We want a hexacopter with a stabilised camera in the catalogue, for technical colleges, university labs and small survey shops. They teach with it, film with it and crash it, so a broken arm has to be replaceable in class with hand tools and no soldering. Plan on 3,000 a year. It should sell for about €900, which leaves roughly €350 for parts and assembly. How it's made and who supplies it is up to you.

It's the 550 mm size, measured between opposite motors. Ready to fly it must weigh no more than 2.6 kg, go through a 900 mm door with the propellers on, and stand under a 350 mm shelf. Our customers' chargers are for 11.1 V packs, so it flies on one of those: 12 minutes of hover on a charge, at about 300 W. Full throttle should lift twice its own weight so that it copes with wind. It flies outdoors in dry weather, from -10 to 40 °C. It has to hold its position by satellite, and a beginner must be able to tell its left from its right at a distance.

The camera is the one we already sell: 75 g, 59 x 41 x 21 mm. Its lens is 22 mm across and sits 13.5 mm to one side of the middle and 6 mm above it. The picture has to stay level while the aircraft banks up to 40 degrees, and the pilot should be able to look from 20 degrees above the horizon to straight down. Nothing on the camera may touch the floor when it's parked, whatever way it points. Students land hard, so a level landing at 1 m/s mustn't break anything.

**Design reasoning**

**What the targets ask in newtons and watt-hours**

1. **Loads.** I budget 2,000 g for the aircraft with its battery and 275 g for gimbal and camera: 2,275 g, or 22.3 N. Hover takes 3.7 N a rotor, and twice the weight takes 7.4 N. Twelve minutes at 300 W is 60 Wh. A 1 m/s landing stopped in 8 mm of foam is 62 m/s². With gravity that is 2.275 kg x 72 m/s² = 164 N, or 41 N at each of four leg feet.

**The largest propeller that fits a 550 mm circle**

2. **Propeller.** Six motors on this circle stand 275 mm apart. A 254 mm propeller leaves 21 mm between tips. A 279 mm one would overlap its neighbour by 4 mm, and a 229 mm one needs about 11% more induced power. Ideal hover power at 254 mm is 122 W for all six, so 300 W asks 41% overall efficiency.

3. **Motor and pack.** A 920 rpm/V winding turns the propeller at about 8,000 rpm on 11.1 V. It draws 12 A for 0.12 N m and an estimated 8.2 N, so six give 49 N. A fresh pack gives about 9.7 N a rotor, so I load each arm with 10 N. The pack is 6,600 mAh, or 73 Wh.

4. **Holding the rotor.** Wound stators, magnets and bearings are bought. The base, bell cap, flux ring and shaft are turned. Two ball bearings sit at the ends of a 23 mm tube. Thrust pulls the bell upward, and a clip and brass washer under the lower bearing hold it. Two flats on the propeller's seat take the torque. A disc spring presses the plastic hub with about 600 N and keeps it tight as it creeps.

**Arms that a class can replace**

5. **Arm.** Carbon tubes would need a clamp and a motor mount at each arm. At €350 I choose one PA6-GF30 moulding, whose single mould makes all 18,000 arms a year. Folding arms lose too, since the span of 804 mm already passes the door.

6. **Root.** The arm stands between two plates 37 mm apart. The 10 N thrust, 170.5 mm beyond the outer screws, puts 10 x 170.5 / 37 = 46 N into each plate. Just past the gusset the moment is 1.41 N m. Two side rails and a spine, together about 78 mm² and 11 mm deep, carry it at about 10 MPa. The open truss also lets the motor leads through. Six M2.5 screws hold the arm.

7. **Power without a wiring knot.** The lower plate is a circuit board with 2 oz copper, one pole on each face, and pads at every arm. The twelve supply wires are soldered to it, not to each other in a bundle. A speed controller is tied under each arm, in the propeller's downwash. The motor leads plug into it, so it stays wired when the arm is changed.

**A camera in front needs weight behind**

8. **Battery place.** With the battery in the middle, 275 g about 150 mm ahead would move the centre of mass 18 mm forward. The front and rear rotors would then differ from hover thrust by about 11%. I sling the 556 g pack 84 mm aft: 556 x 84 = 46,700 g mm against 275 x 150 = 41,000. Its tray slides up to 29 mm further aft for a lighter pack.

9. **Rails and skids.** Two 8 mm carbon tubes, 60 mm apart, carry tray and gimbal in rubber grommets. Two more of the same tube are the skids, 224 mm apart, so one stock piece does both jobs. The foam's middle lies 61 mm beyond the leg, so 41 N gives 2.5 N m and about 73 MPa in the skid, modest for carbon. Two cross plates hang the gear from the screws of four arms and keep its load off the middle of the power plate.

10. **Two-axis gimbal.** Servos would add gear play to the picture, so two brushless motors drive directly. The aircraft itself turns for yaw. The camera sits 18 mm to port (13 N mm), and the 39 g tilt motor sits 27 mm to starboard (10 N mm). The roll arm's side leg makes up most of the rest. Reaching 200°/s in 0.1 s takes an estimated 5 N mm, against 40 N mm rated. A dropped nose takes its angle off the upward view, a raised one off the downward view. The flight controller is set to lean no more than 40° in any direction, so tilt needs 20 + 40 = 60° up and 90 + 40 = 130° down; travel for a level nose alone would fall 40° short at each end. Steel pins stop roll at 48° each way, and tilt at 63° up and 133° down. Four rubber balls isolate the gimbal.

**Compass and cables**

11. **Mast.** The satellite receiver and compass stand about 130 mm above the power plate, away from its currents. Red and green light strips on the side arms show left and right.

12. **Leads.** The battery lead is 8 AWG with an XT90 plug, and a tie on the rear cross plate takes the pull of unplugging. Speed controller supplies are 16 AWG and motor leads 20 AWG. The tilt motor's lead and the sensor's screened cable are tied to the hanger and roll arm, with loops between for the motion. The sensor's last loop, from roll arm to cradle, is 100 mm long; with the camera tilted fully down, the shortest way round the tilt motor takes about 60 mm of it.

**Making**

- Injection moulding: arms, propellers, leg frames, rail mounts and cradle in PA6-GF30; controller case in ABS; puck and sensor cover in ASA. All need draft, and the windows that cross the pull need slides.
- Turning: motor parts, propeller nuts and washers, mast socket and cap. The motor base and bell cap also need milling.
- Laser-cut 5052 sheet: mast foot, lens clamp, hanger and roll arm, the last two with one bend each.
- Routing: tray, cross plates and gimbal plates from 2 mm phenolic laminate, all flat outlines.
- Rubber moulding: grommets and tube caps.
- Board shop: both centre plates and the speed controller, flight controller, satellite, gimbal and sensor boards.
- Cut or blanked: skid foam, adhesive pads and the speed controllers' aluminium heat plates.
- Bought: stators, bearings, gimbal motors, tubes, battery, receiver, power module, lights and dampers.

**Assembly and service**

1. Build the bells, pressing each flux ring on its cap with retaining compound. Balance them when it has cured, then fit them in their bases.
2. Press the inserts into arms, mounts and leg frames; fit motors, speed controllers and lights to the arms.
3. Thread leg frames, tray, gimbal and cross plates on the rails; fit skids, foam and caps.
4. Stick controller, receiver and power module on the power plate, and lay it on the cross plates.
5. Screw on the finished arms, solder the supplies and test for shorts.
6. Fit gimbal motors, camera, top plate, mast and battery.
7. Check each motor's direction, then fit the propellers.

To change an arm, take off the battery, pull three motor plugs, cut the ties and undo six screws. The motor moves over with four more. The spare arm must come with its inserts already set, since they go in hot. On a side arm the light strip is peeled off and stuck on the new arm. Two of the front right arm's screws also hold the mast, which comes loose with them.

**Check against the brief**

The main fuse asked for below is still missing from the model that follows. The fuse, the cold test of the flux ring's joint, the heat test of plug and power plate, and the costing hold up its release.

- 550 mm between motors: met.
- 900 mm door: met, 804 mm.
- 350 mm shelf: met, 312 mm.
- 2.6 kg: met by the budget, 2,275 g; to be weighed.
- 11.1 V: met.
- 12 minutes at 300 W: to be tested. It uses 82% of the pack, which leaves little reserve. A cold pack gives less, so the time at -10 °C must be measured too.
- Twice the weight: 2.2 calculated; to be tested. Above 2.5 kg it would fail.
- The camera you sell: the cradle's bay is drawn 41.3 mm high at the back, and wider toward the front, for its 41 mm, and the clamp's bore 22.3 mm for its 22 mm lens; the fit is to be tried in moulded parts.
- Camera level to 40°, and view from 20° up to straight down: travel met, with the nose up to 40° down or up as well; control stops 3° inside the pins, at 45°, 60° and 130°. To be tested are steadiness, whether the sensor cable's loop runs clear of the tilt pin and lugs, and how much of the front propellers and gimbal plate shows when the camera looks up past a dropped nose, and of the skids and their foam when it looks straight down under a raised one.
- Camera off the floor: met, about 16 mm at the worst angle.
- 1 m/s level landing: to be tested.
- Arm change without soldering: met.
- Dry weather, -10 to 40 °C: to be tested. At -10 °C the loosest flux ring grips only by the thickness of its coatings. If it slips, the aircraft can fall on someone, so the ring is also bonded to the bell cap with retaining compound. The joint must still be tested cold at full throttle.
- Position hold, and left from right at a distance: to be tested in flight.
- €350: not costed; parts and assembly must be priced at 3,000 a year before release. The single arm mould, the common tube and the bought stators serve it.

Trade-offs I accept:

- A fresh pack can give 90 A for seconds, the XT90's full rating. How warm the plug and the power plate's copper get at 72 A is still open, and must be tested before release.
- The rotors have no fuse, because a blown one would drop the aircraft. But a short after a crash could start a fire, and protection against that is missed: the lead between XT90 and power plate must get a main fuse that carries full throttle, 6 x 12 = 72 A, for as long as the pack lasts and 90 A for seconds, yet opens on a short. Its rating and its place on the lead have to be worked out and tested, and it adds some weight.
- The motor bearings are shielded, not sealed, so sand will shorten their life.
- The sliding grommets' grip will vary widely, an estimated 11 to 110 N for a set of four.
- The centre of mass should lie within about 7 mm of the axis; the first aircraft must confirm it.

design.py (build123d, millimetres) builds the pieces and their assembly, and ends with product, the parts list, where each made piece names the folder of its shop programs. Its other words: bodies: what moves as one, the first standing still; joins: how the copies of a body hold; joints: a tree, each at 0 in the pose drawn; stops: copies that meet at the end of a range; order: each copy with the way it comes from, and how far; show: about six seconds of the product at work; yearly: how many are made in a year; spec: the ratings, loads, sizes and flows of such a product; drives: what moves each axis; tools: tool points with their payload; balances: it walks, flies, swims or balances; harnesses: wires and cables with their ends, holds and runs, cut to length; tolerances: datums, sizes and fits that matter, by piece. Part 1 of 3:

FILE: design.py
"""Hexacopter of 550 mm wheelbase with skid gear, satellite mast, slung battery and a two-axis camera gimbal. The nose points to -y."""
import math

from build123d import *


# ---- Layout
ROTORS, ARM_STEP, MOTOR_R = 6, 60, 275
ROTOR_NAMES = ["left", "rear left", "rear right", "right", "front right", "front left"]  # the first, third and fifth turn anticlockwise
ROTOR_OUTPUTS = [2, 6, 4, 1, 5, 3]
PROP_ANGLES = [25, 139, 57, 39, 7, 90]
RAIL_X, RAIL_Y, RAIL_Z = 30, -21, 146
MOUNT_DROP, LAMINATE_T, PLATE_T, PLATE_GAP = 23, 2, 1.6, 37
POWER_Z = RAIL_Z + MOUNT_DROP + LAMINATE_T
DECK_Z = POWER_Z + PLATE_T
ARM_Z = DECK_Z + PLATE_GAP
ROOF_Z = ARM_Z + PLATE_T
SLUNG_Z = RAIL_Z - MOUNT_DROP - LAMINATE_T
DRAFT, RIB_DRAFT, SHUT_OFF_DRAFT = 1, 0.6, 4  # the last on edges along which core and cavity shut on each other
SHUT_OFF_SLOPE = math.tan(math.radians(SHUT_OFF_DRAFT))
CLEAR = {2: 2.2, 2.5: 2.7, 3: 3.2}  # clearance holes by thread
RIM_GAP = 0.2  # under a cover's rim, so that its bosses clamp the board
INSERT_L = 4  # heat-set inserts are drawn at the size of their holes, thread + 1; their knurls are 0.5 larger
TAPPING_D, TAPPING_PILOT, TAPPING_CLEAR = 2.2, 1.7, 2.4
DOWEL_FIT = 0.02  # dowel holes are reamed so much under

# ---- Centre plates
TAB_R, TAB_HALF, TAB_FLARE, NOTCH_R, NOTCH_FILLET = 110, 16.5, 8, 78, 22
INNER_SCREW, OUTER_SCREW = (85, 8.5), (104.5, 12)
WINDOW_IN, WINDOW_OUT, WINDOW_IN_HALF, WINDOW_OUT_HALF, WINDOW_TIP, WINDOW_FILLET = 48, 63.5, 13, 28, 3.5, 11
STRAP_SLOTS, STRAP_SLOT_L, STRAP_SLOT_W = [(20.5, 19), (16.5, 35)], 25, 7
ARC_SLOTS, ARC_SLOT_SPAN, ARC_SLOT_WAYS = [(56.5, 7), (38.5, 5)], 34, [30, 150, 210, 270, 330]  # radius and width
PAD_R, PAD_HALF, AUX_PAD_HALF, BATTERY_PAD_HALF, BATTERY_PAD_Y = 80.5, 7.5, 4, 12, 58
AUX_PADS = {"J8": (330, 70), "J9": (150, 70), "J10": (270, 70), "J11": (30, 70)}  # bearing and radius of the pads for lights, gimbal and power module

# ---- Arm: x runs from the aircraft's axis, the top face is z = 0
ARM_START, TONGUE_END, TONGUE_HALF, TONGUE_CORNER, SKIN_T = 81, 96, 12.5, 4, 4.5
POST_IN, POST_OUT, ROOT_HALF, POST_GAP_HALF, POST_CORE = 100, 109, 16, 8, 17
GUSSET_END, GUSSET_T, GUSSET_FOOT = 134, 2.5, 6
WAIST_X, WAIST_HALF, DISH_R, BEAM_DEPTH, BEAM_END = 180, 11.8, 21, 11, 253
ARM_LEVELS = [(0, 0.5, 0.5, 0.5), (-0.5, 0, 0, 0), (-5.5, 0.08, 0.08, 0.08), (-12, 0.2, 1.4, 1.6), (-38, 0.5, 1.9, 2.1)]  # z; inset at root, waist and dish
TRUSS_START, TRUSS_PITCH, TRUSS_BAYS, RIB_T, SIDE_RAIL_T, RIB_FILLET = 122, 21.5, 6, 2, 3, 0.8
ROOT_WINDOW_X, ROOT_WINDOW = 96, (15, 11, 3)
DISH_RIM, DISH_RECESS, DISH_HOLE, DISH_VENT_Y, DISH_BOSS_R = 2, 2, 8, 13.5, 3.3
MOTOR_HOLES = [(r * math.cos(math.radians(a)), r * math.sin(math.radians(a))) for r, a in ((8, 45), (9.5, 135), (8, 225), (9.5, 315))]  # the 16 x 19 M3 cross of 22 mm motors
STUB_DROP, STUB_ROOT_T, STUB_FILLET = 50.5, 5.4, 1.5
STUB_OUTLINE = [(250, -4), (289.5, -4), (273.5, -STUB_DROP), (259.5, -STUB_DROP), (258.8, -14), (250.2, -10)]
STUB_WINDOWS = [[(262.4, -7), (284.8, -7), (279.4, -22.5), (262.6, -27)], [(262.6, -30.5), (278, -26.5), (271, -47), (263, -47)]]

# ---- Motor: z = 0 is the seat on the arm
MOTOR_D, BASE_T, STATOR_SEAT_D, TUBE_D, TUBE_TOP, TUBE_BORE = 28, 5, 12, 10, 23, 6.8
BEARING_BORE, BEARING_D, BEARING_W, BEARING_SPLIT = 3.175, 7.938, 3.571, 4.7  # R2-5ZZ; balls and shields are part of the outer ring
BALL_D, BALL_CIRCLE = 1.2, 5.5
BEARING_SEAT = 7.96  # the outer rings slide in and are bonded with retaining compound, so the bearings keep their radial play
VENT_R, VENT_W, BASE_VENT_SPAN, CAP_VENT_SPAN, LEAD_NOTCH_W, LEAD_NOTCH_R = 9.4, 3.8, 16, 44, 8, 7
STATOR_D, STATOR_Z, STATOR_H, TEETH, TOOTH_W, YOKE_D, SHOE_T, SLOT_OPENING = 22, 10, 12, 12, 1.7, 12.6, 0.7, 1.3
COIL_IN, COIL_OUT, COIL_OVERHANG, LEAD_Z, LEAD_PITCH = 6.6, 10, 2, 3.7, 2
MAGNETS, MAGNET_W, AIR_GAP, GLUE = 14, 4.4, 0.25, 0.03
COMB_H, COMB_SLOT = 1.2, MAGNET_W + 0.06  # teeth on the skirt of the cap space the magnets
RING_BORE, RING_Z, RING_TOP, PRESS = 26, 6, 26, 0.05  # the ring (H7) is pressed on the cap's skirt (h7) with retaining compound, which is to hold it in frost; the cold test is still open
SKIRT_Z, SKIRT_BORE, CAP_ROOF, CAP_RIM_TOP, CAP_CONE_TOP, HUB_D = STATOR_Z + STATOR_H, 23, 27, 29, 31, 14
PROP_Z, SEAT_D, SEAT_FLATS, SEAT_TOP, STUD_D, STUD_TOP, RELIEF_D, RELIEF_W = 36.5, 8, 7, 42.5, 6, 53, 4.6, 2  # 8 mm propeller seat whose two flats take the torque; M6 stud, left-handed on the clockwise rotors
SHAFT_D, SHAFT_HEAD_D, SHAFT_END, SHAFT_TOP, SHAFT_HOLE_TOP, SHAFT_DRILL = 3.165, 4, -2.4, 37, 37.5, (3.8, 38.2)  # the journal slides in both bearings, so the bell goes on and off by hand
SET_SCREW_Z, SET_GROOVE_D, SET_GROOVE_W, SET_SCREW_L = 33.7, 3.4, 3.15, 5
SHIM_T, CLIP_GROOVE_D, CLIP_GROOVE_W, CLIP_D, CLIP_T = 0.4, 2.3, 0.65, 6, 0.6  # DIN 6799
END_PLAY, END_PLAY_BAND = 0.1, 0.02  # the clip goes on and never braces the bearings; each face that sets the play keeps within the band
EDGE, SEAT_PLAY = 0.3, 0.05  # lead-in chamfers; a side under the propeller's bore
PROP_HUB_D, PROP_HUB_H, PROP_WASHER_T, ROOT_TAPER, CAMBER, CONING = 15, 7, 1.8, 2.5, 0.04, 0.02
TAIL_T, TAIL_L, TAIL_TAPER = 0.8, 0.8, 0.4  # the blade is no thinner than the mould fills until its trailing edge tapers
GATE_Y, GATE_SINK_D = (PROP_HUB_D + SEAT_FLATS) / 4, 3  # the sprue's stub is sunk under the seating face
ARROW_H, PROP_ARROW, PROP_ARROW_R = 0.3, (6, 4), 13  # raised on the blade's root, it points the way of turning
HAND_GROOVE, CAP_GROOVE, NUT_GROOVE = 0.3, (26.5, 28.5), (2, 3.6)  # a groove marks the clockwise caps and nuts
DISC_SPRING_OD, DISC_SPRING_ID, DISC_SPRING_T, DISC_SPRING_L0, DISC_SPRING_H0 = 12.5, 6.2, 0.7, 1, 0.3  # DIN 2093 A 12.5, drawn free
DISC_TRAVEL = 0.2  # the nut presses it so far, with 600 N, and stays tight as the hub creeps
BLADE = [(5, 10, 8, 4), (13, 12, 17, 3.8), (22, 18, 25, 3), (32, 25, 26, 2.5), (44, 28, 22.5, 2.3), (58, 26.5, 17.5, 2.1), (74, 23, 14, 1.8),
         (90, 19, 11.5, 1.6), (104, 15.5, 10, 1.4), (115, 12.5, 9, 1.3), (122, 9.5, 8.5, 1.2), (127, 5, 8, 1.1)]  # radius, chord, angle (114 mm pitch from the widest chord out), thickness
NUT_D, NUT_H, NUT_BARREL, NUT_TIP_D, NUT_OGIVE, NUT_THREAD, NUT_DRILL, TOMMY_D, TOMMY_Z = 10, 21, 8, 2.4, 25, 8.5, 11, 2.5, 14.5
NUT_Z = PROP_Z + PROP_HUB_H + PROP_WASHER_T + DISC_SPRING_L0 - DISC_TRAVEL

# ---- Speed controller: origin in the middle of the board's underside
ESC_R, ESC_L, ESC_W, ESC_T, ESC_PAD_X, ESC_PAD_Y = 173, 50, 24, 1.2, -22, 8
SLEEVE_T, SLEEVE_UP, SLEEVE_DOWN, SLEEVE_CORNER, SLEEVE_SHRINK = 0.3, 4.2, 1.9, 1.8, 0.15
HEAT_PLATE, FET, FET_XS = (19, 20, 1.9), (6, 5, 1), (5, 14.5)  # the plate is bonded on six transistors and backs the outer tie
BUMPER, BUMPER_Y = (6, 5, 3), 7  # two rubber feet back the inner tie
CAPACITOR_D, CAPACITOR_L, CAPACITOR_Y, CAPACITOR_PITCH, CAPACITOR_WIRE, CAPACITOR_LEG = 8, 15, -2, 3.5, 0.6, 4  # it lies at the board's end, between the supply wires
THROTTLE_PAD_Y = 3.6
SLEEVE_LAP, SLEEVE_RAMP = (11, 3), 6  # beyond the board, over the capacitor and over the sockets
BULLET_D, BULLET_BORE, BULLET_L, BULLET_CUP, BULLET_PITCH = 4.5, 3.5, 8, 4, 7  # 3.5 mm bullet sockets
PHASE_YS = (-BULLET_PITCH, 0, BULLET_PITCH)
ESC_Z = -BEAM_DEPTH - SLEEVE_T - SLEEVE_UP
TIE_PLACES, TIE_W, TIE_T, TIE_HALF, TIE_HEAD = (161, 191), 2.5, 1, 12.6, (4.6, 5, 4.2)
TIE_TURNS = [0, 0, 180, 180, 180, 0]  # the heads lie aft
STRIP_START, STRIP_W, STRIP_T, STRIP_Z, STRIP_WRAP = 153, 5, 0.35, -3, 40
LAMP_FIRST, LAMP_PITCH, LAMPS, LAMP = 170, 16.6, 8, (3.5, 1.8, 2.8)

# ---- Landing gear
TUBE_OD, TUBE_ID, TUBE_L = 8, 6, 330
SKID_X, FOAM_D, FOAM_L = 112, 38, 114
SKID_Z = FOAM_D / 2
LEG_Y, LEG_T, LEG_CENTRE, LEG_R, LEG_W, CHORD_W, BAR_H, EYE_D = 40, 8, (10, 49), 107, 14, 3.5, 14, 16
LEG_SLOT_FIRST, LEG_SLOT_STEP, LEG_SLOT_SPAN, LEG_SLOTS = -10.5, 19, 13.5, 4
CLAMP_X, CLAMP_SLIT, BAR_WINDOW_L, SIDE_WINDOW_X, SIDE_WINDOW_L = 20.5, 1.2, 33, 47.5, 19
GROMMET_HOLE, GROMMET_D, GROMMET_LIP, MOUNT_T, MOUNT_RING_D, MOUNT_STEM_D, MOUNT_FOOT = 12, 13.8, 2, 3, 17, 7.6, 10
TRAY_MOUNTS_Y, GIMBAL_MOUNTS_Y = (48, 104), (-89, -174)
CAP_L, CAP_WALL, RUBBER_BORE, FOAM_BORE = 7, 1.5, TUBE_OD - 0.4, TUBE_OD - 1
SLIDING_BORE = TUBE_OD - 0.3  # grommets of tray and gimbal, 50 Shore A: they stay where a hand slides them for trim
CROSS_PLATE_W, TIE_HOLE_X = 2 * (TAB_R - OUTER_SCREW[0]), 6  # two holes take the tie of the main lead

# ---- Battery
BATTERY, BATTERY_X, BATTERY_Y, BATTERY_EDGE, BATTERY_PAD = (144, 49, 36), -8, 84, 5, (96, 22, 5)  # there it balances the gimbal
SPACER = (3.2, 7, 10)  # between the rail mounts and the tray
TRAY_Z = SLUNG_Z - SPACER[2]
BATTERY_Z = TRAY_Z - BATTERY_PAD[2] - BATTERY[2] / 2
TRAY_FRONT, TRAY_BAY, TRAY_HALF, TRAY_HORN, TRAY_SLOT = 32, 52, 57, 6.5, (24, 3.5)
DRIVER_HOLE = 6  # in the tray, under two arm screws
STRAP_W, STRAP_T, STRAP_TAIL, BUCKLE, BATTERY_TIE_X, BATTERY_TIE_W = 21, 1.2, 29, (36, 14, 2.5), 51, 4.8

# ---- Flight controller, receiver and power module
TAPE_T, CASE, CASE_WALL, CASE_CORNER, CASE_POST_H, LID_H, BOSS_D = 2, (42, 58), 1.5, 4, 6.5, 6.5, 4.8
FC_BOARD, FC_SCREWS = (38, 54, 1.6), (31, 47)
FC_Z = DECK_Z + TAPE_T
FC_BOARD_Z = FC_Z + CASE_POST_H
LID_Z = FC_BOARD_Z + FC_BOARD[2]
HEADER_X, HEADER_PITCH, SOCKET_Y, USB_X = 13.5, 5, 21.5, 6
FC_HEADERS = {"J6": (1, 1.5), "J2": (1, 0.5), "J3": (1, -0.5), "J8": (1, -1.5), "J4": (-1, 1.5), "J1": (-1, 0.5), "J7": (-1, -0.5), "J5": (-1, -1.5)}  # side, place in the row
FC_SOCKETS = {"J9": (-5.5, SOCKET_Y), "J10": (-5.5, -SOCKET_Y), "J12": (9.5, -15.5)}  # supply, satellite receiver, status unit
PILOT_LAMP, PILOT_WINDOW_D = (-14, -14), 2
HEADER_WINDOW, SOCKET_WINDOW, USB_WINDOW = (9.6, 20), (13, 7.5), (9, 3.6)
RECEIVER, RECEIVER_WAY, RECEIVER_R, AERIAL_R, AERIAL_TUBE_D, AERIAL_TOP = (34, 22, 13), 210, 68, 81, 3, 238
MODULE, MODULE_X, MODULE_Y, MODULE_SCREWS = (36, 20, 10), 47, 0, (30, 14)
STATUS, STATUS_Y, STATUS_LENS = (28, 20, 8), 64, (12, 4)  # lamp and buzzer under the tail, toward the pilot
CONTROLLER_TAPE, SMALL_TAPE, PAD_CORNER = (CASE[0] - 4, CASE[1] - 4, TAPE_T), (24, 18, TAPE_T), 3

# ---- Satellite mast
MAST_ARM, MAST_R, MAST_D, PUCK_Z = 4, 60, 4, 300
FOOT_T, FOOT_EAR_R, FOOT_NOSE_R, SOCKET_D, SOCKET_NECK_D, SOCKET_H, SOCKET_DEPTH = 2.66, 4.5, 8, 14, 7, 17, 10
MAST_DOWEL, MAST_DOWEL_X, MAST_DOWEL_HOLE = (2, 6), 5.1, (2.05, 3.5)  # keeps the socket from turning on its screw
MAST_CAP_D, MAST_CAP_T, MAST_CAP_H, MAST_CAP_DEPTH = 22, 1.5, 8, 6
PEG_D, PEG_X, PEG_HOLE, PUCK_ARROW, PUCK_ARROW_Y = 2, 8, 2.1, (9, 8), -10  # two pegs centre and clock the puck on the cap, its arrow forward
MAST_Z = ROOF_Z + FOOT_T + SOCKET_H - SOCKET_DEPTH
MAST_L = PUCK_Z - MAST_CAP_H + MAST_CAP_DEPTH - MAST_Z
PUCK_D, PUCK_WALL, PUCK_BASE_H, PUCK_DOME_H, PUCK_ROUND, PUCK_LIP, LIP_PLAY = 46, 1.3, 5.5, 6, 4.5, 0.8, 0.15
GPS_BOARD_D, GPS_BOARD_T, GPS_BOARD_Z, GPS_POST_R, GPS_POST_D, GPS_CABLE_D, GPS_CABLE_Z = 41, 0.8, 4.6, 17.5, 4.4, 3, 3
PUCK_SINK_D, PUCK_SINK_H = 4.6, 3.4  # for the heads of three screws in the underside
GPS_SOCKET_Y = -6.5

# ---- Gimbal
GIMBAL_Y, GIMBAL_Z = -163, 66
CAMERA, CAMERA_X, LENS_Z, LENS_D, LENS_L = (59, 21, 41), 18, 6, 22, 8  # action camera, 59 x 41 x 21; there it balances the tilt motor
LENS_X, SHUTTER_X, SHUTTER_D, BUTTON_H, SHUTTER_NOTCH = CAMERA_X + 13.5, CAMERA_X - 16.5, 11, 0.8, 15
GM_D, GM_L, GM_BASE_T, GM_ROTOR_PCD, GM_THREAD = 28, 22, 5, 12, 4  # 2208 gimbal motor: 16 x 19 M3 cross, four M2 on 12
BRACKET_T, BRACKET_BEND, BRACKET_W, ROLL_ARM_BACK, HANGER_REACH, WIRE_HOLE = 3.04, 3.2, 28, 38, 30, 6
HANGER_WINDOW, HANGER_WINDOW_Z, ROLL_WINDOW_D, ROLL_WINDOW_Y, ROLL_HOLE = (38, 16), 35, 11, 22, 2.4
ROLL_RANGE, TILT_RANGE = (-48, 48), (-63, 133)  # from stop to stop; the controller keeps 3 degrees inside; tilt allows for a nose 40 degrees down or up
STOP_R, STOP_WAY, STOP_D, ROLL_STOP_L, TILT_STOP_L = 18, 32, 3, 28, 24  # a dowel beside each motor, so many degrees off its bracket's middle line
STOP_EAR_W, STOP_LUG_D, STOP_LUG_H = 5, 4, 3.5  # two ears of the roll arm and two lugs of the cradle meet them
CRADLE_WALL, CRADLE_SIDE, CRADLE_END, CRADLE_PLAY, CLAMP_SCREW_Z, CLAMP_BOSS_D, LENS_CLAMP_T, LENS_RING_W = 2.2, 4.2, 40, 0.15, 24, 6, 1.52, 3.5
CLAMP_CORE = 14  # cores the lens clamp's bosses
CRADLE_FILLET = CRADLE_WALL / 2  # in the bay's corners, clear of the camera's rounded edges
CRADLE_FLOOR, CRADLE_SINK_D = 1.8, 4.2  # under the heads of the tilt motor's screws
BRIDGE, BRIDGE_EYE, BRIDGE_AT = (8, 2.4, 3.2), (4, 1.6), (-9, 16)  # for the sensor lead's tie
CRADLE_X = CAMERA_X - CAMERA[0] / 2 - CRADLE_PLAY - CRADLE_SIDE
CAMERA_PAD, PAD_SQUEEZE = (18, 30, 2), 0.6  # presses the camera against the lens clamp
BAY_BACK = CAMERA[1] / 2 + CAMERA_PAD[2] - PAD_SQUEEZE
CRADLE_BACK = BAY_BACK + CRADLE_WALL
IMU_BOARD, IMU_X, IMU_SCREW_X, IMU_COVER, IMU_COVER_WALL, IMU_SOCKET_Y = (26, 18, 1), 14, 10, (30, 22, 5.8), 1.4, 5
IMU_NOTCH = (8, IMU_COVER[2] - IMU_COVER_WALL)
TILT_BASE_X = CRADLE_X - GM_L
ROLL_BASE_Y = GIMBAL_Y + ROLL_ARM_BACK + BRACKET_T + GM_L
DAMPER_GRID, DAMPER_H, DAMPER_D, DAMPER_NECK, DAMPER_LIP = (60, 40), 11, 14, 7, (10, 1.6)
DAMPER_Y = -136
FLOAT_Z = SLUNG_Z + LAMINATE_T + DAMPER_H
GIMBAL_PLATE, FLOAT_PLATE, GIMBAL_EAR_W, GIMBAL_EAR_END, GIMBAL_WINDOW, PLATE_CORNER = (76, 50), (76, 56), 18, 7, (38, 30), 6
HANGER_SCREWS = [(x, y) for x in (-7, 7) for y in (-13, -25)]  # from the roll motor's seat
GIMBAL_BOARD, GIMBAL_BOARD_SCREWS, STANDOFF_H = (42, 50, 1.6), (35, 43), 10
GIMBAL_SOCKETS = {"J1": (-11, 13), "J2": (9, 13), "J3": (9.5, 20.5), "J4": (0.5, 20.5), "J5": (-9, 20.5)}  # supply, tilt command, roll motor, tilt motor, sensor

UP = (Align.CENTER, Align.CENTER, Align.MIN)
DOWN = (Align.CENTER, Align.CENTER, Align.MAX)
SIDES = (1, -1)


def polar(r, angle, across=0):
    a = math.radians(angle)
    return r * math.cos(a) - across * math.sin(a), r * math.sin(a) + across * math.cos(a)


def grid(size):
    return [(sx * size[0] / 2, sy * size[1] / 2) for sx in SIDES for sy in SIDES]


def figure(points, plane=Plane.XZ, corner=0):
    """A closed outline on a plane; on XZ it is the half section (radius, z) of a round piece."""
    area = sum(a[0] * b[1] - a[1] * b[0] for a, b in zip(points, [*points[1:], points[0]]))
    with BuildSketch(plane) as sketch:
        Polygon(*(points if area > 0 else points[::-1]), align=None)
        if corner:
            fillet(sketch.vertices(), corner)
    return sketch.sketch


def ring_section(bore, outside, z0, z1):
    return figure([(bore / 2, z0), (outside / 2, z0), (outside / 2, z1), (bore / 2, z1)])


def arrow(size, x, y, ahead):
    """A triangle about (x, y) that points along y, the way of ahead."""
    tip = ahead * size[0] / 2
    return figure([(x, y + tip), (x - size[1] / 2, y - tip), (x + size[1] / 2, y - tip)], Plane.XY, 0.4)


def make_ring(bore, outside, length):
    with BuildPart() as ring:
        revolve(ring_section(bore, outside, 0, length), Axis.Z)
    return ring.part


# ================================================================ Frame
def plate_screws(*rows):
    return [polar(r, k * ARM_STEP, side * across) for k in range(ROTORS) for r, across in rows for side in SIDES]


def star_outline():
    """Six flared tabs with a rounded notch between neighbours."""
    flare, half = math.tan(math.radians(TAB_FLARE)), math.radians(ARM_STEP / 2)
    foot = (NOTCH_R - (TAB_HALF + TAB_R * flare) * math.sin(half)) / (math.cos(half) - flare * math.sin(half))
    wide = TAB_HALF + (TAB_R - foot) * flare
    with BuildSketch() as star:
        Polygon(*[polar(r, k * ARM_STEP, t) for k in range(ROTORS) for r, t in ((foot, -wide), (TAB_R, -TAB_HALF), (TAB_R, TAB_HALF), (foot, wide))], align=None)
        fillet([v for v in star.vertices() if math.hypot(v.X, v.Y) < TAB_R], NOTCH_FILLET)
        fillet([v for v in star.vertices() if math.hypot(v.X, v.Y) > TAB_R], 1.5)
    return star.sketch


def top_window():
    with BuildSketch() as window:
        Polygon((WINDOW_IN, -WINDOW_IN_HALF), (WINDOW_OUT, -WINDOW_OUT_HALF), (WINDOW_OUT, WINDOW_OUT_HALF), (WINDOW_IN, WINDOW_IN_HALF), align=None)
        fillet(window.vertices().group_by(Axis.X)[-1], WINDOW_TIP)
        fillet(window.vertices().group_by(Axis.X)[0], WINDOW_FILLET)
    return window.sketch


def make_top_plate():
    with BuildPart() as plate:
        with BuildSketch():
            add(star_outline())
            with PolarLocations(0, ROTORS, ARM_STEP / 2):
                add(top_window(), mode=Mode.SUBTRACT)
            with Locations(*[(sx * x, sy * y) for x, y in STRAP_SLOTS for sx in SIDES for sy in SIDES]):
                SlotOverall(STRAP_SLOT_L, STRAP_SLOT_W, mode=Mode.SUBTRACT)
            with Locations(*plate_screws(INNER_SCREW, OUTER_SCREW)):
                Circle(CLEAR[2.5] / 2, mode=Mode.SUBTRACT)
        extrude(amount=PLATE_T)
    return plate.part


def arc_slot(radius, width, middle, span, centre=(0, 0)):
    ends = [Vector(*centre) + Vector(*polar(radius, middle + part * span / 2)) for part in (-1, 0, 1)]
    with BuildSketch() as slot:
        SlotArc(Edge.make_three_point_arc(*ends), width)
    return slot.sketch


def make_power_plate():
    with BuildPart() as plate:
        with BuildSketch():
            add(star_outline())
            for radius, width in ARC_SLOTS:
                for way in ARC_SLOT_WAYS:
                    add(arc_slot(radius, width, way, ARC_SLOT_SPAN), mode=Mode.SUBTRACT)
            with Locations(*plate_screws(OUTER_SCREW)):
                Circle(CLEAR[2.5] / 2, mode=Mode.SUBTRACT)
        extrude(amount=PLATE_T)
    return plate.part


def flank(waist=WAIST_HALF, dish=DISH_R):
    """The arc from the waist that runs tangent into the motor dish: its radius, and where the two meet."""
    run = MOTOR_R - WAIST_X
    radius = (run ** 2 + waist ** 2 - dish ** 2) / (2 * (dish - waist))
    share = dish / (dish + radius)
    return radius, (MOTOR_R - run * share, (waist + radius) * share)


def arm_half(x):
    """Half the arm's width at x."""
    radius, meet = flank()
    if x > meet[0]:
        return math.sqrt(DISH_R ** 2 - (x - MOTOR_R) ** 2)
    if x < WAIST_X:
        radius = ((WAIST_X - POST_OUT) ** 2 + (ROOT_HALF - WAIST_HALF) ** 2) / (2 * (ROOT_HALF - WAIST_HALF))
    return WAIST_HALF + radius - math.sqrt(radius ** 2 - (x - WAIST_X) ** 2)


def arm_plan(z, at_root, at_waist, at_dish):
    start, tongue, root, waist, dish = ARM_START + at_root, TONGUE_HALF - at_root, ROOT_HALF - at_root, WAIST_HALF - at_waist, DISH_R - at_dish
    meet_x, meet_y = flank(waist, dish)[1]
    with BuildSketch(Plane.XY.offset(z)) as plan:
        with BuildLine():
            Line((start, TONGUE_CORNER - tongue), (start, tongue - TONGUE_CORNER))
            for s in SIDES:
                RadiusArc((start, s * (tongue - TONGUE_CORNER)), (start + TONGUE_CORNER, s * tongue), s * TONGUE_CORNER)
                Polyline((start + TONGUE_CORNER, s * tongue), (TONGUE_END + at_root, s * tongue), (POST_IN - 1 + at_root, s * root), (POST_OUT, s * root))
                TangentArc((WAIST_X, s * waist), (POST_OUT, s * root), tangent=(-1, 0))
                TangentArc((WAIST_X, s * waist), (meet_x, s * meet_y), tangent=(1, 0))
            ThreePointArc((meet_x, meet_y), (MOTOR_R + dish, 0), (meet_x, -meet_y))
        make_face()
    return plan.sketch


def arm_side():
    """The arm from the side: tongue, post, gusset, beam and dish."""
    first, last, cove = ARM_START - 1, MOTOR_R + DISH_R + 1, 6
    with BuildSketch(Plane.XZ) as side:
        with BuildLine():
            Polyline((GUSSET_END, -BEAM_DEPTH), (BEAM_END, -BEAM_DEPTH), (BEAM_END + 5, -SKIN_T), (last, -SKIN_T), (last, 1), (first, 1), (first, -SKIN_T), (POST_IN - cove, -SKIN_T))
            TangentArc((POST_IN - cove, -SKIN_T), (POST_IN, -SKIN_T - cove + 0.5), tangent=(1, 0))
            Polyline((POST_IN, -SKIN_T - cove + 0.5), (POST_IN + 0.7, -PLATE_GAP), (POST_OUT - 0.7, -PLATE_GAP), (POST_OUT + 0.5, GUSSET_FOOT - PLATE_GAP))
            TangentArc((GUSSET_END, -BEAM_DEPTH), (POST_OUT + 0.5, GUSSET_FOOT - PLATE_GAP), tangent=(-1, 0))
        make_face()
    return side.sketch


def truss_openings():
    """Triangles between the spine, the crossed ribs and the side rails."""
    joints = [TRUSS_START + k * TRUSS_PITCH for k in range(TRUSS_BAYS + 1)]
    edge = lambda x: (x, arm_half(x) - SIDE_RAIL_T + RIB_T / 2)
    cells = [[edge(a), ((a + b) / 2, 0), edge(b)] for a, b in zip(joints, joints[1:])]
    cells += [[(max(x - TRUSS_PITCH / 2, joints[0]), 0), (min(x + TRUSS_PITCH / 2, joints[-1]), 0), edge(x)] for x in joints]
    with BuildSketch() as openings:
        for cell in cells:
            with BuildSketch() as one:
                Polygon(*cell, align=None)
                offset(amount=-RIB_T / 2, kind=Kind.INTERSECTION)
                fillet(one.vertices(), RIB_FILLET)
        mirror(about=Plane.XZ)
    return openings.sketch


def make_arm():
    with BuildPart() as arm:
        loft([arm_plan(*level) for level in ARM_LEVELS], ruled=True)
        extrude(arm_side(), DISH_R + 1, both=True, mode=Mode.INTERSECT)
        hollows = [(-SKIN_T, [(TONGUE_END - 4, POST_GAP_HALF), (POST_OUT + 3, POST_GAP_HALF)]),  # between the posts
                   (-SIDE_RAIL_T, [(x, arm_half(x) - SIDE_RAIL_T) for x in (POST_OUT, TRUSS_START - RIB_T / 2)]),  # under the root's skin
                   (-BEAM_DEPTH, [(x, arm_half(x) - GUSSET_T) for x in (POST_OUT - 0.3, GUSSET_END + 2)]),  # between the gussets
                   (-SKIN_T, [(x, arm_half(x) - SIDE_RAIL_T) for x in (BEAM_END - 0.5, BEAM_END + 8)])]  # behind the truss
        for z, edge in hollows:
            extrude(figure([*edge, *[(x, -y) for x, y in edge[::-1]]], Plane.XY.offset(z), 1), -PLATE_GAP, taper=-RIB_DRAFT, mode=Mode.SUBTRACT)
        extrude(truss_openings(), BEAM_DEPTH + 0.5, dir=(0, 0, -1), taper=-RIB_DRAFT, mode=Mode.SUBTRACT)
        with BuildSketch():
            with Locations((ROOT_WINDOW_X, 0)):
                RectangleRounded(*ROOT_WINDOW)
        extrude(amount=-SKIN_T - 1, taper=-DRAFT, mode=Mode.SUBTRACT)
        with BuildPart():  # stub leg
            extrude(figure(STUB_OUTLINE, corner=2), STUB_ROOT_T, both=True)
            tip = STUB_ROOT_T / 2 - STUB_DROP * math.tan(math.radians(RIB_DRAFT))
            extrude(figure([(-STUB_ROOT_T / 2, -2), (-tip, -2 - STUB_DROP), (tip, -2 - STUB_DROP), (STUB_ROOT_T / 2, -2)], Plane.YZ), 2 * MOTOR_R, mode=Mode.INTERSECT)
            for window in STUB_WINDOWS:
                extrude(figure(window, Plane.XZ.offset(-STUB_ROOT_T / 2), STUB_FILLET), STUB_ROOT_T, taper=-DRAFT, mode=Mode.SUBTRACT)
        seat = Plane((MOTOR_R, 0, 0))
        with BuildSketch(seat) as recess:  # four recesses between the ribs that carry the motor
            Circle(DISH_R - DISH_RIM)
            Circle(DISH_HOLE / 2 + RIB_T + 0.5, mode=Mode.SUBTRACT)
            for turn in (45, 135):
                Rectangle(2 * DISH_R, RIB_T, rotation=turn, mode=Mode.SUBTRACT)
            with Locations(*MOTOR_HOLES):
                Circle(DISH_BOSS_R, mode=Mode.SUBTRACT)
            fillet(recess.vertices().filter_by(lambda v: abs(v.Y) > 0.1), RIB_FILLET)
        extrude(amount=-DISH_RECESS, mode=Mode.SUBTRACT)
        with BuildSketch(seat):
            with Locations((0, 0), (0, DISH_VENT_Y), (0, -DISH_VENT_Y)):
                Circle(DISH_HOLE / 2)
            with Locations(*MOTOR_HOLES):
                Circle(CLEAR[3] / 2 + 0.1)
        extrude(amount=-SKIN_T, taper=DRAFT, mode=Mode.SUBTRACT)
        for s in SIDES:  # seats of the inserts; the posts are cored from both ends
            with Locations((INNER_SCREW[0], s * INNER_SCREW[1])):
                CounterBoreHole(CLEAR[2.5] / 2, 1.75, INSERT_L, SKIN_T)
            with Locations(Pos(OUTER_SCREW[0], s * OUTER_SCREW[1], -PLATE_GAP), Pos(OUTER_SCREW[0], s * OUTER_SCREW[1]) * Rot(180, 0, 0)):
                Cylinder(1.75, INSERT_L + 1, align=UP, mode=Mode.SUBTRACT)
                Cone(1.7, 1.45, POST_CORE, align=UP, mode=Mode.SUBTRACT)
            with Locations((POST_IN - 1.5, s * (OUTER_SCREW[1] - 1))):  # cores the cove
                Cone(1.9, 2, SKIN_T, align=DOWN, mode=Mode.SUBTRACT)
    return arm.part


# ================================================================ Motor and propeller
BASE_OUTSIDE = [(MOTOR_D / 2 - 1.5, 0), (MOTOR_D / 2, 1.5), (MOTOR_D / 2, BASE_T), (STATOR_SEAT_D / 2, BASE_T), (STATOR_SEAT_D / 2, STATOR_Z),
                (TUBE_D / 2 - GLUE, STATOR_Z), (TUBE_D / 2 - GLUE, TUBE_TOP - EDGE), (TUBE_D / 2 - GLUE - EDGE, TUBE_TOP)]
COMB_Z = SKIRT_Z - COMB_H
CAP_SKIRT = [((RING_BORE + PRESS) / 2 - EDGE, COMB_Z), ((RING_BORE + PRESS) / 2, COMB_Z + 2 * EDGE), ((RING_BORE + PRESS) / 2, RING_TOP), (MOTOR_D / 2, RING_TOP)]
CAP_CROWN = [(MOTOR_D / 2, CAP_RIM_TOP), (HUB_D / 2, CAP_CONE_TOP), (HUB_D / 2, PROP_Z), (SEAT_D / 2 - SEAT_PLAY, PROP_Z), (SEAT_D / 2 - SEAT_PLAY, SEAT_TOP - EDGE), (SEAT_D / 2 - SEAT_PLAY - EDGE, SEAT_TOP)]
CAP_RELIEF = [(RELIEF_D / 2, SEAT_TOP), (RELIEF_D / 2, SEAT_TOP + RELIEF_W), (STUD_D / 2, SEAT_TOP + RELIEF_W)]
CAP_STUD = [(STUD_D / 2, STUD_TOP - 0.7), (STUD_D / 2 - 0.7, STUD_TOP)]
SHAFT_FIT_D = SHAFT_HEAD_D + 0.02
CLIP_Z = -SHIM_T - END_PLAY - CLIP_T
CLIP_GROOVE = (CLIP_Z, CLIP_Z + CLIP_GROOVE_W)
SET_GROOVE = (SET_SCREW_Z - SET_GROOVE_W / 2, SET_SCREW_Z + SET_GROOVE_W / 2)
WASHER_OUTSIDE = [(HUB_D / 2, 0), (HUB_D / 2, PROP_WASHER_T - 0.5), (HUB_D / 2 - 0.5, PROP_WASHER_T)]
WASHER_BORE = 6.2


def lead_notch():
    with BuildSketch() as notch:
        with Locations((-LEAD_NOTCH_R - MOTOR_D / 4, 0)):
            RectangleRounded(MOTOR_D / 2, LEAD_NOTCH_W, VENT_W / 2)
    return notch.sketch


def make_motor_base():
    seat = BEARING_SEAT / 2
    bore = [(seat + EDGE, TUBE_TOP), (seat, TUBE_TOP - EDGE), (seat, TUBE_TOP - BEARING_W), (TUBE_BORE / 2, TUBE_TOP - BEARING_W),
            (TUBE_BORE / 2, BEARING_W), (seat, BEARING_W), (seat, EDGE), (seat + EDGE, 0)]
    with BuildPart() as base:
        revolve(figure(BASE_OUTSIDE + bore), Axis.Z)
        with BuildSketch():
            for way in (-90, 0, 90):
                add(arc_slot(VENT_R, VENT_W, way, BASE_VENT_SPAN))
            add(lead_notch())
            with Locations(*MOTOR_HOLES):
                Circle(3 / 2)
        extrude(amount=BASE_T, mode=Mode.SUBTRACT)
    return base.part


def make_bearing_outer_ring():
    with BuildPart() as ring:
        revolve(ring_section(BEARING_SPLIT + 0.1, BEARING_D, 0, BEARING_W), Axis.Z)
        with Locations((0, 0, BEARING_W / 2)):
            Torus(BALL_CIRCLE / 2, BALL_D / 2)
    return ring.part


def make_bearing_inner_ring():
    with BuildPart() as ring:
        revolve(ring_section(BEARING_BORE, BEARING_SPLIT, 0, BEARING_W), Axis.Z)
        with Locations((0, 0, BEARING_W / 2)):  # raceway
            Torus(BALL_CIRCLE / 2, BALL_D / 2 + 0.03, mode=Mode.SUBTRACT)
    return ring.part


def make_stator_core():
    with BuildPart() as core:
        with BuildSketch(Plane.XY.offset(STATOR_Z)):
            Circle(STATOR_D / 2)
            Circle(STATOR_D / 2 - SHOE_T, mode=Mode.SUBTRACT)
            with PolarLocations(STATOR_D / 2, TEETH, 180 / TEETH):
                Rectangle(4 * SHOE_T, SLOT_OPENING, mode=Mode.SUBTRACT)
            with PolarLocations((STATOR_D - SHOE_T) / 4, TEETH):
                Rectangle((STATOR_D - SHOE_T) / 2, TOOTH_W)
            Circle(YOKE_D / 2)
            Circle(TUBE_D / 2, mode=Mode.SUBTRACT)
        extrude(amount=STATOR_H)
    return core.part


def make_stator_winding():
    with BuildPart() as coil:
        for r in (COIL_IN, COIL_OUT):
            with BuildSketch(Plane.YZ.offset(r)):
                RectangleRounded(2 * r * math.tan(math.pi / TEETH) - 0.3, STATOR_H + 2 * COIL_OVERHANG, 1.4)
        loft()
        Box(STATOR_D, TOOTH_W, STATOR_H, mode=Mode.SUBTRACT)
    foot = STATOR_Z - COIL_OVERHANG
    with BuildPart() as winding:
        with Locations((0, 0, STATOR_Z + STATOR_H / 2)), PolarLocations(0, TEETH):
            add(coil.part)
        revolve(ring_section(2 * COIL_IN + 2, 2 * COIL_OUT - 1, foot - 0.7, foot + 0.4), Axis.Z)  # the delta links
        tail = [(-COIL_IN - 1.4, foot - 0.3), (-COIL_IN - 1.4, LEAD_Z - 1.1), (-MOTOR_D / 2, LEAD_Z - 1.1), (-MOTOR_D / 2, LEAD_Z + 1.1), (-COIL_OUT, LEAD_Z + 1.1), (-COIL_OUT, foot - 0.3)]
        extrude(figure(tail), 1.55 * LEAD_PITCH, both=True)  # three sleeved leads
    return winding.part


def make_flux_ring():
    bore, out = RING_BORE / 2, MOTOR_D / 2
    with BuildPart() as ring:
        revolve(figure([(bore, RING_Z), (out, RING_Z), (out, RING_TOP), (bore + EDGE, RING_TOP), (bore, RING_TOP - EDGE)]), Axis.Z)
    return ring.part


def make_magnet():
    with BuildPart() as magnet:
        with BuildSketch():
            Circle(RING_BORE / 2 - GLUE)
            Circle(STATOR_D / 2 + AIR_GAP, mode=Mode.SUBTRACT)
            Rectangle(MOTOR_D, MAGNET_W, align=(Align.MIN, Align.CENTER), mode=Mode.INTERSECT)
        extrude(amount=STATOR_H)
    return magnet.part


def grooved(piece, d, span):
    with BuildPart() as marked:
        add(piece)
        revolve(ring_section(d - 2 * HAND_GROOVE, d + 1, *span), Axis.Z, mode=Mode.SUBTRACT)
    return marked.part


def bell_cap():
    hole, pilot, deep = SHAFT_HEAD_D / 2, SHAFT_DRILL[0] / 2, SHAFT_DRILL[1]
    inside = [(0, STUD_TOP), (0, deep + 0.6 * pilot), (pilot, deep), (pilot, SHAFT_HOLE_TOP), (hole, SHAFT_HOLE_TOP), (hole, CAP_ROOF + EDGE), (hole + EDGE, CAP_ROOF), (SKIRT_BORE / 2, CAP_ROOF), (SKIRT_BORE / 2, COMB_Z)]
    with BuildPart() as cap:
        revolve(figure(CAP_SKIRT + CAP_CROWN + CAP_RELIEF + CAP_STUD + inside), Axis.Z)
        with BuildSketch(Plane.XY.offset(CAP_ROOF)):
            for way in range(45, 360, 90):
                add(arc_slot(VENT_R, VENT_W, way, CAP_VENT_SPAN))
        extrude(amount=CAP_CONE_TOP - CAP_ROOF, mode=Mode.SUBTRACT)
        with Locations((0, 0, COMB_Z)), PolarLocations(RING_BORE / 2, MAGNETS):
            Box(2 * (RING_BORE - SKIRT_BORE), COMB_SLOT, COMB_H, align=UP, mode=Mode.SUBTRACT)
        with Locations(*[(0, s * (SEAT_FLATS / 2 - SEAT_PLAY + 1), PROP_Z) for s in SIDES]):
            Box(SEAT_D, 2, SEAT_TOP - PROP_Z, align=UP, mode=Mode.SUBTRACT)
        with Locations((0, 0, SET_SCREW_Z)):
            Cylinder(3 / 2, HUB_D + 1, rotation=(0, 90, 0), mode=Mode.SUBTRACT)
    return cap.part


def make_bell_cap_ccw():
    return bell_cap()


def make_bell_cap_cw():
    return grooved(bell_cap(), MOTOR_D, CAP_GROOVE)


def make_motor_shaft():
    r, head = SHAFT_D / 2, SHAFT_FIT_D / 2
    with BuildPart() as shaft:
        revolve(figure([(0, SHAFT_END), (r - EDGE, SHAFT_END), (r, SHAFT_END + EDGE), (r, TUBE_TOP), (head, TUBE_TOP), (head, SHAFT_TOP - EDGE), (head - EDGE, SHAFT_TOP), (0, SHAFT_TOP)]), Axis.Z)
        revolve(ring_section(CLIP_GROOVE_D, CLIP_D, *CLIP_GROOVE), Axis.Z, mode=Mode.SUBTRACT)
        revolve(ring_section(SET_GROOVE_D, CLIP_D, *SET_GROOVE), Axis.Z, mode=Mode.SUBTRACT)
    return shaft.part


def make_e_clip():
    with BuildPart() as clip:
        with BuildSketch():
            Circle(CLIP_D / 2)
            Circle(CLIP_GROOVE_D / 2, mode=Mode.SUBTRACT)
            Polygon((0, -0.85), (CLIP_D / 2, -1.4), (CLIP_D / 2, 1.4), (0, 0.85), align=None, mode=Mode.SUBTRACT)
        extrude(amount=CLIP_T)
    return clip.part


def blade_section(hand, radius, chord, angle, thick):
    """A cambered aerofoil with a round nose; its trailing edge thickens into the hub. Hand 1 turns anticlockwise seen from above."""
    (run, rise), tail = polar(chord, angle), max(TAIL_T, thick - ROOT_TAPER)

    def place(u, half):
        return Vector(hand * run * (0.45 - u), PROP_HUB_H / 2 + CONING * radius + rise * (2 / 3 - u) + 4 * CAMBER * chord * u * (1 - u) + half)

    round_the_nose = [k / 6 - 1 for k in range(13)]
    skin = [place((1 - TAIL_L / chord) * t * t, t * (tail / 2 + (1.3 * thick - 0.75 * tail) * (1 - t * t))) for t in round_the_nose]
    with BuildSketch(Plane.YZ.offset(radius)) as section:
        with BuildLine():
            add(Edge.make_spline(skin, parameters=round_the_nose))
            Polyline(skin[-1], *[place(1, s * (tail - TAIL_TAPER) / 2) for s in SIDES], skin[0])
        make_face()
    return section.sketch


def propeller_blade(hand):
    with BuildPart() as blade:
        loft([blade_section(hand, *row) for row in BLADE])
    return blade.part


def moulded_propeller(hand):
    with BuildPart() as marked_blade:
        extrude(arrow(PROP_ARROW, PROP_ARROW_R, 0, hand), 2 * PROP_HUB_H)
        with Locations((0, 0, ARROW_H)):
            add(propeller_blade(hand), mode=Mode.INTERSECT)
        add(propeller_blade(hand))
    with BuildPart() as prop:
        Cone(PROP_HUB_D / 2, PROP_HUB_D / 2 - 0.1, PROP_HUB_H, align=UP)
        with PolarLocations(0, 2):
            add(marked_blade.part)
        with BuildSketch():
            Circle(SEAT_D / 2)
            Rectangle(PROP_HUB_D, SEAT_FLATS, mode=Mode.INTERSECT)
        extrude(amount=PROP_HUB_H, mode=Mode.SUBTRACT)
    return prop.part


def propeller(hand):
    with BuildPart() as prop:
        add(moulded_propeller(hand))
        with Locations((0, GATE_Y)):
            Cylinder(GATE_SINK_D / 2, EDGE, align=UP, mode=Mode.SUBTRACT)
    return prop.part


def make_propeller_ccw():
    return propeller(1)


def make_propeller_cw():
    return propeller(-1)


def make_propeller_washer():
    with BuildPart() as washer:
        revolve(figure([(WASHER_BORE / 2, 0), *WASHER_OUTSIDE, (WASHER_BORE / 2, PROP_WASHER_T)]), Axis.Z)
    return washer.part


def make_disc_spring_disc():
    with BuildPart() as disc:
        with BuildSketch(Plane.XZ):  # the cone's section; T is measured upright, so that L0 = H0 + T
            Polygon((DISC_SPRING_OD / 2, 0), (DISC_SPRING_OD / 2, DISC_SPRING_T), (DISC_SPRING_ID / 2, DISC_SPRING_L0), (DISC_SPRING_ID / 2, DISC_SPRING_H0), align=None)
            fillet(vertices(), 0.12 * DISC_SPRING_T)
        revolve(axis=Axis.Z)
    return disc.part


def propeller_nut():
    core = (STUD_D - 1) / 2
    with BuildPart() as nut:
        with BuildSketch(Plane.XZ):
            with BuildLine():
                Polyline((NUT_TIP_D / 2, NUT_H), (0, NUT_H), (0, NUT_DRILL + 0.6 * core), (core, NUT_DRILL), (core, NUT_THREAD), (STUD_D / 2, NUT_THREAD), (STUD_D / 2, 0), (NUT_D / 2, 0), (NUT_D / 2, NUT_BARREL))
                RadiusArc((NUT_TIP_D / 2, NUT_H), (NUT_D / 2, NUT_BARREL), NUT_OGIVE)
            make_face()
        revolve(axis=Axis.Z)
        with Locations((0, 0, TOMMY_Z)):  # for the bar that tightens it
            Cylinder(TOMMY_D / 2, NUT_D, rotation=(0, 90, 0), mode=Mode.SUBTRACT)
    return nut.part


def make_propeller_nut_ccw():
    return propeller_nut()


def make_propeller_nut_cw():
    return grooved(propeller_nut(), NUT_D, NUT_GROOVE)


# ================================================================ Speed controllers and lights
def flat_piece(size, corner, holes=(), hole=0):
    with BuildPart() as piece:
        with BuildSketch():
            RectangleRounded(size[0], size[1], corner)
            if holes:
                with Locations(*holes):
                    Circle(hole / 2, mode=Mode.SUBTRACT)
        extrude(amount=size[2])
    return piece.part


def make_esc_board():
    return flat_piece((ESC_L, ESC_W, ESC_T), 1)


def make_transistor():
    return flat_piece(FET, 0.2)


def make_heat_plate():
    return flat_piece(HEAT_PLATE, PAD_CORNER)


def band_section(half, z0, z1, corner, thick):
    """A closed band round a rounded box, across X."""
    with BuildSketch(Plane.YZ) as band:
        with Locations((0, (z0 + z1) / 2)):
            RectangleRounded(2 * (half + thick), z1 - z0 + 2 * thick, corner + thick)
            RectangleRounded(2 * half, z1 - z0, corner, mode=Mode.SUBTRACT)
    return band.sketch


def make_esc_sleeve():
    """Shrunk over capacitor, board and the roots of the sockets."""
    belly = (CAPACITOR_D + CAPACITOR_WIRE) / 2
    stations = [(-ESC_L / 2 - SLEEVE_LAP[0], belly), (-ESC_L / 2, belly), (SLEEVE_RAMP - ESC_L / 2, SLEEVE_DOWN), (ESC_L / 2 + SLEEVE_LAP[1], SLEEVE_DOWN)]
    with BuildPart() as sleeve:
        for out, mode in ((SLEEVE_T, Mode.ADD), (0, Mode.SUBTRACT)):
            for x, down in stations:
                with BuildSketch(Plane.YZ.offset(x)), Locations((0, (SLEEVE_UP - down) / 2)):
                    RectangleRounded(ESC_W + 2 * (out - SLEEVE_SHRINK), SLEEVE_UP + down + 2 * out, SLEEVE_CORNER + out)
            loft(ruled=True, mode=mode)
    return sleeve.part


def make_capacitor():
    """The can lies along -x from its bung, the legs along +x."""
    with BuildPart() as can:
        with Locations(Plane.YZ):
            Cylinder(CAPACITOR_D / 2, CAPACITOR_L, align=DOWN)
        fillet(can.edges().filter_by(GeomType.CIRCLE), 0.6)
        with Locations(Plane.YZ), Locations(*[(s * CAPACITOR_PITCH / 2, 0) for s in SIDES]):
            Cylinder(CAPACITOR_WIRE / 2, CAPACITOR_LEG, align=UP)
    return can.part


def make_bumper():
    with BuildPart() as foot:
        Cone(BUMPER[1] / 2, BUMPER[0] / 2, BUMPER[2], align=DOWN)
    return foot.part


def make_bullet_socket():
    """The barrel lies along +x beyond the board's edge, the solder tail on its pad."""
    with BuildPart() as socket:
        with BuildSketch(Plane.YZ.offset(-BULLET_CUP)):
            Circle(BULLET_D / 2)
        extrude(amount=BULLET_CUP + BULLET_L)
        Box(BULLET_CUP, BULLET_D, BULLET_D, align=(Align.MAX, Align.CENTER, Align.MAX), mode=Mode.SUBTRACT)
        with Locations(Plane.YZ.offset(BULLET_L)):
            Hole(BULLET_BORE / 2, BULLET_L - 1)
    return socket.part


def make_arm_tie():
    low = ESC_Z - SLEEVE_DOWN - SLEEVE_T
    with BuildPart() as tie:
        extrude(band_section(TIE_HALF, low, 0, 0.8, TIE_T), TIE_W / 2, both=True)
        with Locations((0, TIE_HALF - TIE_HEAD[1] / 2, low - TIE_T / 2)):
            Box(*TIE_HEAD, align=DOWN)
        fillet(tie.edges().group_by(Axis.Z)[0], 0.8)
    return tie.part


def make_light_strip():
    """A flexible strip as it lies along the arm's flank and round the dish."""
    def edge(out):
        meet = flank(WAIST_HALF + out, DISH_R + out)[1]
        wrap = polar(DISH_R + out, STRIP_WRAP)
        ends = (STRIP_START, arm_half(STRIP_START) + out), (MOTOR_R + wrap[0], wrap[1])
        TangentArc((WAIST_X, WAIST_HALF + out), ends[0], tangent=(-1, 0))
        TangentArc((WAIST_X, WAIST_HALF + out), meet, tangent=(1, 0))
        RadiusArc(meet, ends[1], DISH_R + out)
        return ends

    with BuildPart() as strip:
        with BuildSketch():
            with BuildLine():
                for a, b in zip(edge(0), edge(STRIP_T)):
                    Line(a, b)
            make_face()
        extrude(amount=STRIP_W / 2, both=True)
        for x in (LAMP_FIRST + k * LAMP_PITCH for k in range(LAMPS)):
            slope = math.degrees(math.atan(arm_half(x + 0.5) - arm_half(x - 0.5)))
            with Locations(Pos(x, arm_half(x)) * Rot(0, 0, slope) * Pos(0, (STRIP_T + LAMP[1]) / 2)):
                Box(*LAMP)
    return strip.part

# ================================================================ Landing gear
def leg_outline(z, inset):
    """An arch of two legs and a bar; y is the height above the floor."""
    cx, cy = LEG_CENTRE
    outer, inner, top, under = LEG_R + LEG_W / 2 - inset, LEG_R - LEG_W / 2 + inset, RAIL_Z + BAR_H / 2 - inset, RAIL_Z - BAR_H / 2 + inset
    on = lambda radius, y: (cx + math.sqrt(radius ** 2 - (y - cy) ** 2), y)
    with BuildSketch(Plane.XY.offset(z)) as arch:
        with BuildLine():
            Polyline(on(inner, under), (0, under), (0, top), on(outer, top))
            RadiusArc(on(outer, top), on(outer, SKID_Z - 1), outer)
            Line(on(outer, SKID_Z - 1), on(inner, SKID_Z + 2))
            RadiusArc(on(inner, under), on(inner, SKID_Z + 2), inner)
        make_face()
        fillet([v for v in arch.vertices() if v.X > RAIL_X and v.Y > cy], 20)
        mirror(about=Plane.YZ)
    return arch.sketch


def clamp_holes():
    with BuildPart() as holes:
        with Locations(*[Pos(s * CLAMP_X, RAIL_Z + BAR_H / 2) * Rot(-90, 0, 0) for s in SIDES]):
            Cylinder(2, 2 * INSERT_L)
            Cone(CLEAR[3] / 2, CLEAR[3] / 2 + 0.15, BAR_H, align=DOWN)
    return holes.part


def make_leg_frame():
    lean = LEG_T / 2 * math.tan(math.radians(DRAFT))
    with BuildPart() as frame:
        loft([leg_outline(0, 0), leg_outline(LEG_T / 2, lean)], ruled=True)
        with Locations(*[(s * SKID_X, SKID_Z) for s in SIDES]):
            Cone(EYE_D / 2, EYE_D / 2 - lean, LEG_T / 2, align=UP)
        with BuildSketch(Plane.XY.offset(LEG_T / 2)):
            for k in range(LEG_SLOTS):
                add(arc_slot(LEG_R, LEG_W - 2 * CHORD_W, LEG_SLOT_FIRST + k * LEG_SLOT_STEP + LEG_SLOT_SPAN / 2, LEG_SLOT_SPAN, LEG_CENTRE))
            with Locations((SIDE_WINDOW_X, RAIL_Z)):
                RectangleRounded(SIDE_WINDOW_L, BAR_H - 2 * CHORD_W, 3)
            mirror(about=Plane.YZ)
            with Locations((0, RAIL_Z)):
                RectangleRounded(BAR_WINDOW_L, BAR_H - 2 * CHORD_W, 2)
        extrude(amount=-LEG_T / 2, taper=DRAFT, mode=Mode.SUBTRACT)
        slit = [(RAIL_Z + s * (CLAMP_SLIT / 2 + more), z) for s, more, z in ((-1, 0, 0), (1, 0, 0), (1, lean, LEG_T / 2), (-1, lean, LEG_T / 2))]
        extrude(figure(slit, Plane.YZ), RAIL_X, both=True, mode=Mode.SUBTRACT)  # the slit of both rail clamps
        mirror(about=Plane.XY)
        with Locations(*[(s * x, y) for s in SIDES for x, y in ((RAIL_X, RAIL_Z), (SKID_X, SKID_Z))]):
            Cylinder(TUBE_OD / 2 + 0.04, LEG_T, mode=Mode.SUBTRACT)
        add(clamp_holes(), mode=Mode.SUBTRACT)
    return frame.part


def make_rail_mount():
    """A ring for a grommet on a stem that points along +y."""
    neck = GROMMET_D / 2 + 0.5
    with BuildPart() as mount:
        with BuildSketch():
            Circle(MOUNT_RING_D / 2)
            Polygon((-GROMMET_HOLE / 2, 0), (GROMMET_HOLE / 2, 0), (MOUNT_FOOT / 2, MOUNT_DROP), (-MOUNT_FOOT / 2, MOUNT_DROP), align=None)
            Circle(GROMMET_HOLE / 2, mode=Mode.SUBTRACT)
        extrude(amount=MOUNT_T / 2, both=True)
        revolve(figure([(0, neck), (1, neck), (MOUNT_STEM_D / 2, neck + 4), (MOUNT_STEM_D / 2, MOUNT_DROP), (0, MOUNT_DROP)], Plane.XY), Axis.Y)
        seat = MOUNT_DROP - INSERT_L - 1
        revolve(figure([(0, neck + 4), (1.5, neck + 4), (1.65, seat), (2, seat), (2, MOUNT_DROP), (0, MOUNT_DROP)], Plane.XY), Axis.Y, mode=Mode.SUBTRACT)
    return mount.part


def rail_grommet(bore):
    with BuildPart() as grommet:
        Cylinder(GROMMET_D / 2, MOUNT_T + 2 * GROMMET_LIP)
        chamfer(grommet.edges().filter_by(GeomType.CIRCLE), GROMMET_LIP / 2)
        Hole(bore / 2)
        revolve(ring_section(GROMMET_HOLE, GROMMET_D + 1, -MOUNT_T / 2, MOUNT_T / 2), Axis.Z, mode=Mode.SUBTRACT)
    return grommet.part


def make_grommet():
    return rail_grommet(RUBBER_BORE)


def make_sliding_grommet():
    return rail_grommet(SLIDING_BORE)


def make_tube():
    with BuildPart() as tube:
        Cylinder(TUBE_OD / 2, TUBE_L)
        chamfer(tube.edges().filter_by(GeomType.CIRCLE), EDGE)
        Hole(TUBE_ID / 2)
    return tube.part


def make_tube_cap():
    """The tube's end bears on z = 0 from above."""
    with BuildPart() as cap:
        with Locations((0, 0, -CAP_WALL)):
            Cone(TUBE_OD / 2 + CAP_WALL - 0.15, TUBE_OD / 2 + CAP_WALL, CAP_L + CAP_WALL, align=UP)
        fillet(cap.edges().group_by(Axis.Z)[0], CAP_WALL)
        Cylinder(RUBBER_BORE / 2, CAP_L, align=UP, mode=Mode.SUBTRACT)
        chamfer(cap.edges().group_by(Axis.Z)[-1].sort_by(SortBy.LENGTH)[0], EDGE)
    return cap.part


def make_skid_foam():
    return make_ring(FOAM_BORE, FOAM_D, FOAM_L)


CROSS_SCREWS = [polar(OUTER_SCREW[0], k * ARM_STEP, s * OUTER_SCREW[1]) for k in (1, 2) for s in (-1, 1)]
HANG_Y = CROSS_SCREWS[1][1]


def make_cross_plate():
    """It bridges two arms under their four lower screws, so that the gear hangs on the arms' posts; y runs from the aircraft's axis."""
    with BuildPart() as plate:
        with BuildSketch() as plan:
            for a, b in zip(CROSS_SCREWS, CROSS_SCREWS[1:]):
                SlotCenterPoint((Vector(a) + Vector(b)) / 2, b, CROSS_PLATE_W)
            fillet([v for v in plan.vertices() if abs(v.Y - HANG_Y + CROSS_PLATE_W / 2) < 0.01], PLATE_CORNER)
            with Locations(*CROSS_SCREWS):
                Circle(CLEAR[2.5] / 2, mode=Mode.SUBTRACT)
            with Locations(*[(s * x, HANG_Y) for s in SIDES for x in (RAIL_X, TIE_HOLE_X)]):
                Circle(CLEAR[3] / 2, mode=Mode.SUBTRACT)
        extrude(amount=LAMINATE_T)
    return plate.part


# ================================================================ Battery
def make_battery_tray():
    """Two horns along the rails and a deck as wide as the battery; y runs from the aircraft's axis."""
    front, back = BATTERY_Y - BATTERY[1] / 2, BATTERY_Y + BATTERY[1] / 2
    inner, outer = RAIL_X - TRAY_HORN, RAIL_X + TRAY_HORN
    half = [(inner, TRAY_BAY), (inner, TRAY_FRONT), (outer, TRAY_FRONT), (outer, TRAY_BAY - 12), (BATTERY_TIE_X - 5, front), (TRAY_HALF, front), (TRAY_HALF, back)]
    with BuildPart() as tray:
        with BuildSketch() as plan:
            Polygon(*half, *[(-x, y) for x, y in half[::-1]], align=None)
            fillet([v for v in plan.vertices() if abs(v.Y - TRAY_BAY) > 0.1], 3)
            fillet([v for v in plan.vertices() if abs(v.Y - TRAY_BAY) < 0.1], TRAY_BAY - TRAY_FRONT - 4)
            with Locations((0, front - TRAY_SLOT[1] / 2)):
                SlotOverall(*TRAY_SLOT, mode=Mode.SUBTRACT)
            with Locations(*[(s * RAIL_X, y) for y in TRAY_MOUNTS_Y for s in SIDES]):
                Circle(CLEAR[3] / 2, mode=Mode.SUBTRACT)
            with Locations(*CROSS_SCREWS[1:3]):
                Circle(DRIVER_HOLE / 2, mode=Mode.SUBTRACT)
        extrude(amount=LAMINATE_T)
    return tray.part


def make_battery_pad():
    return flat_piece(BATTERY_PAD, PAD_CORNER)
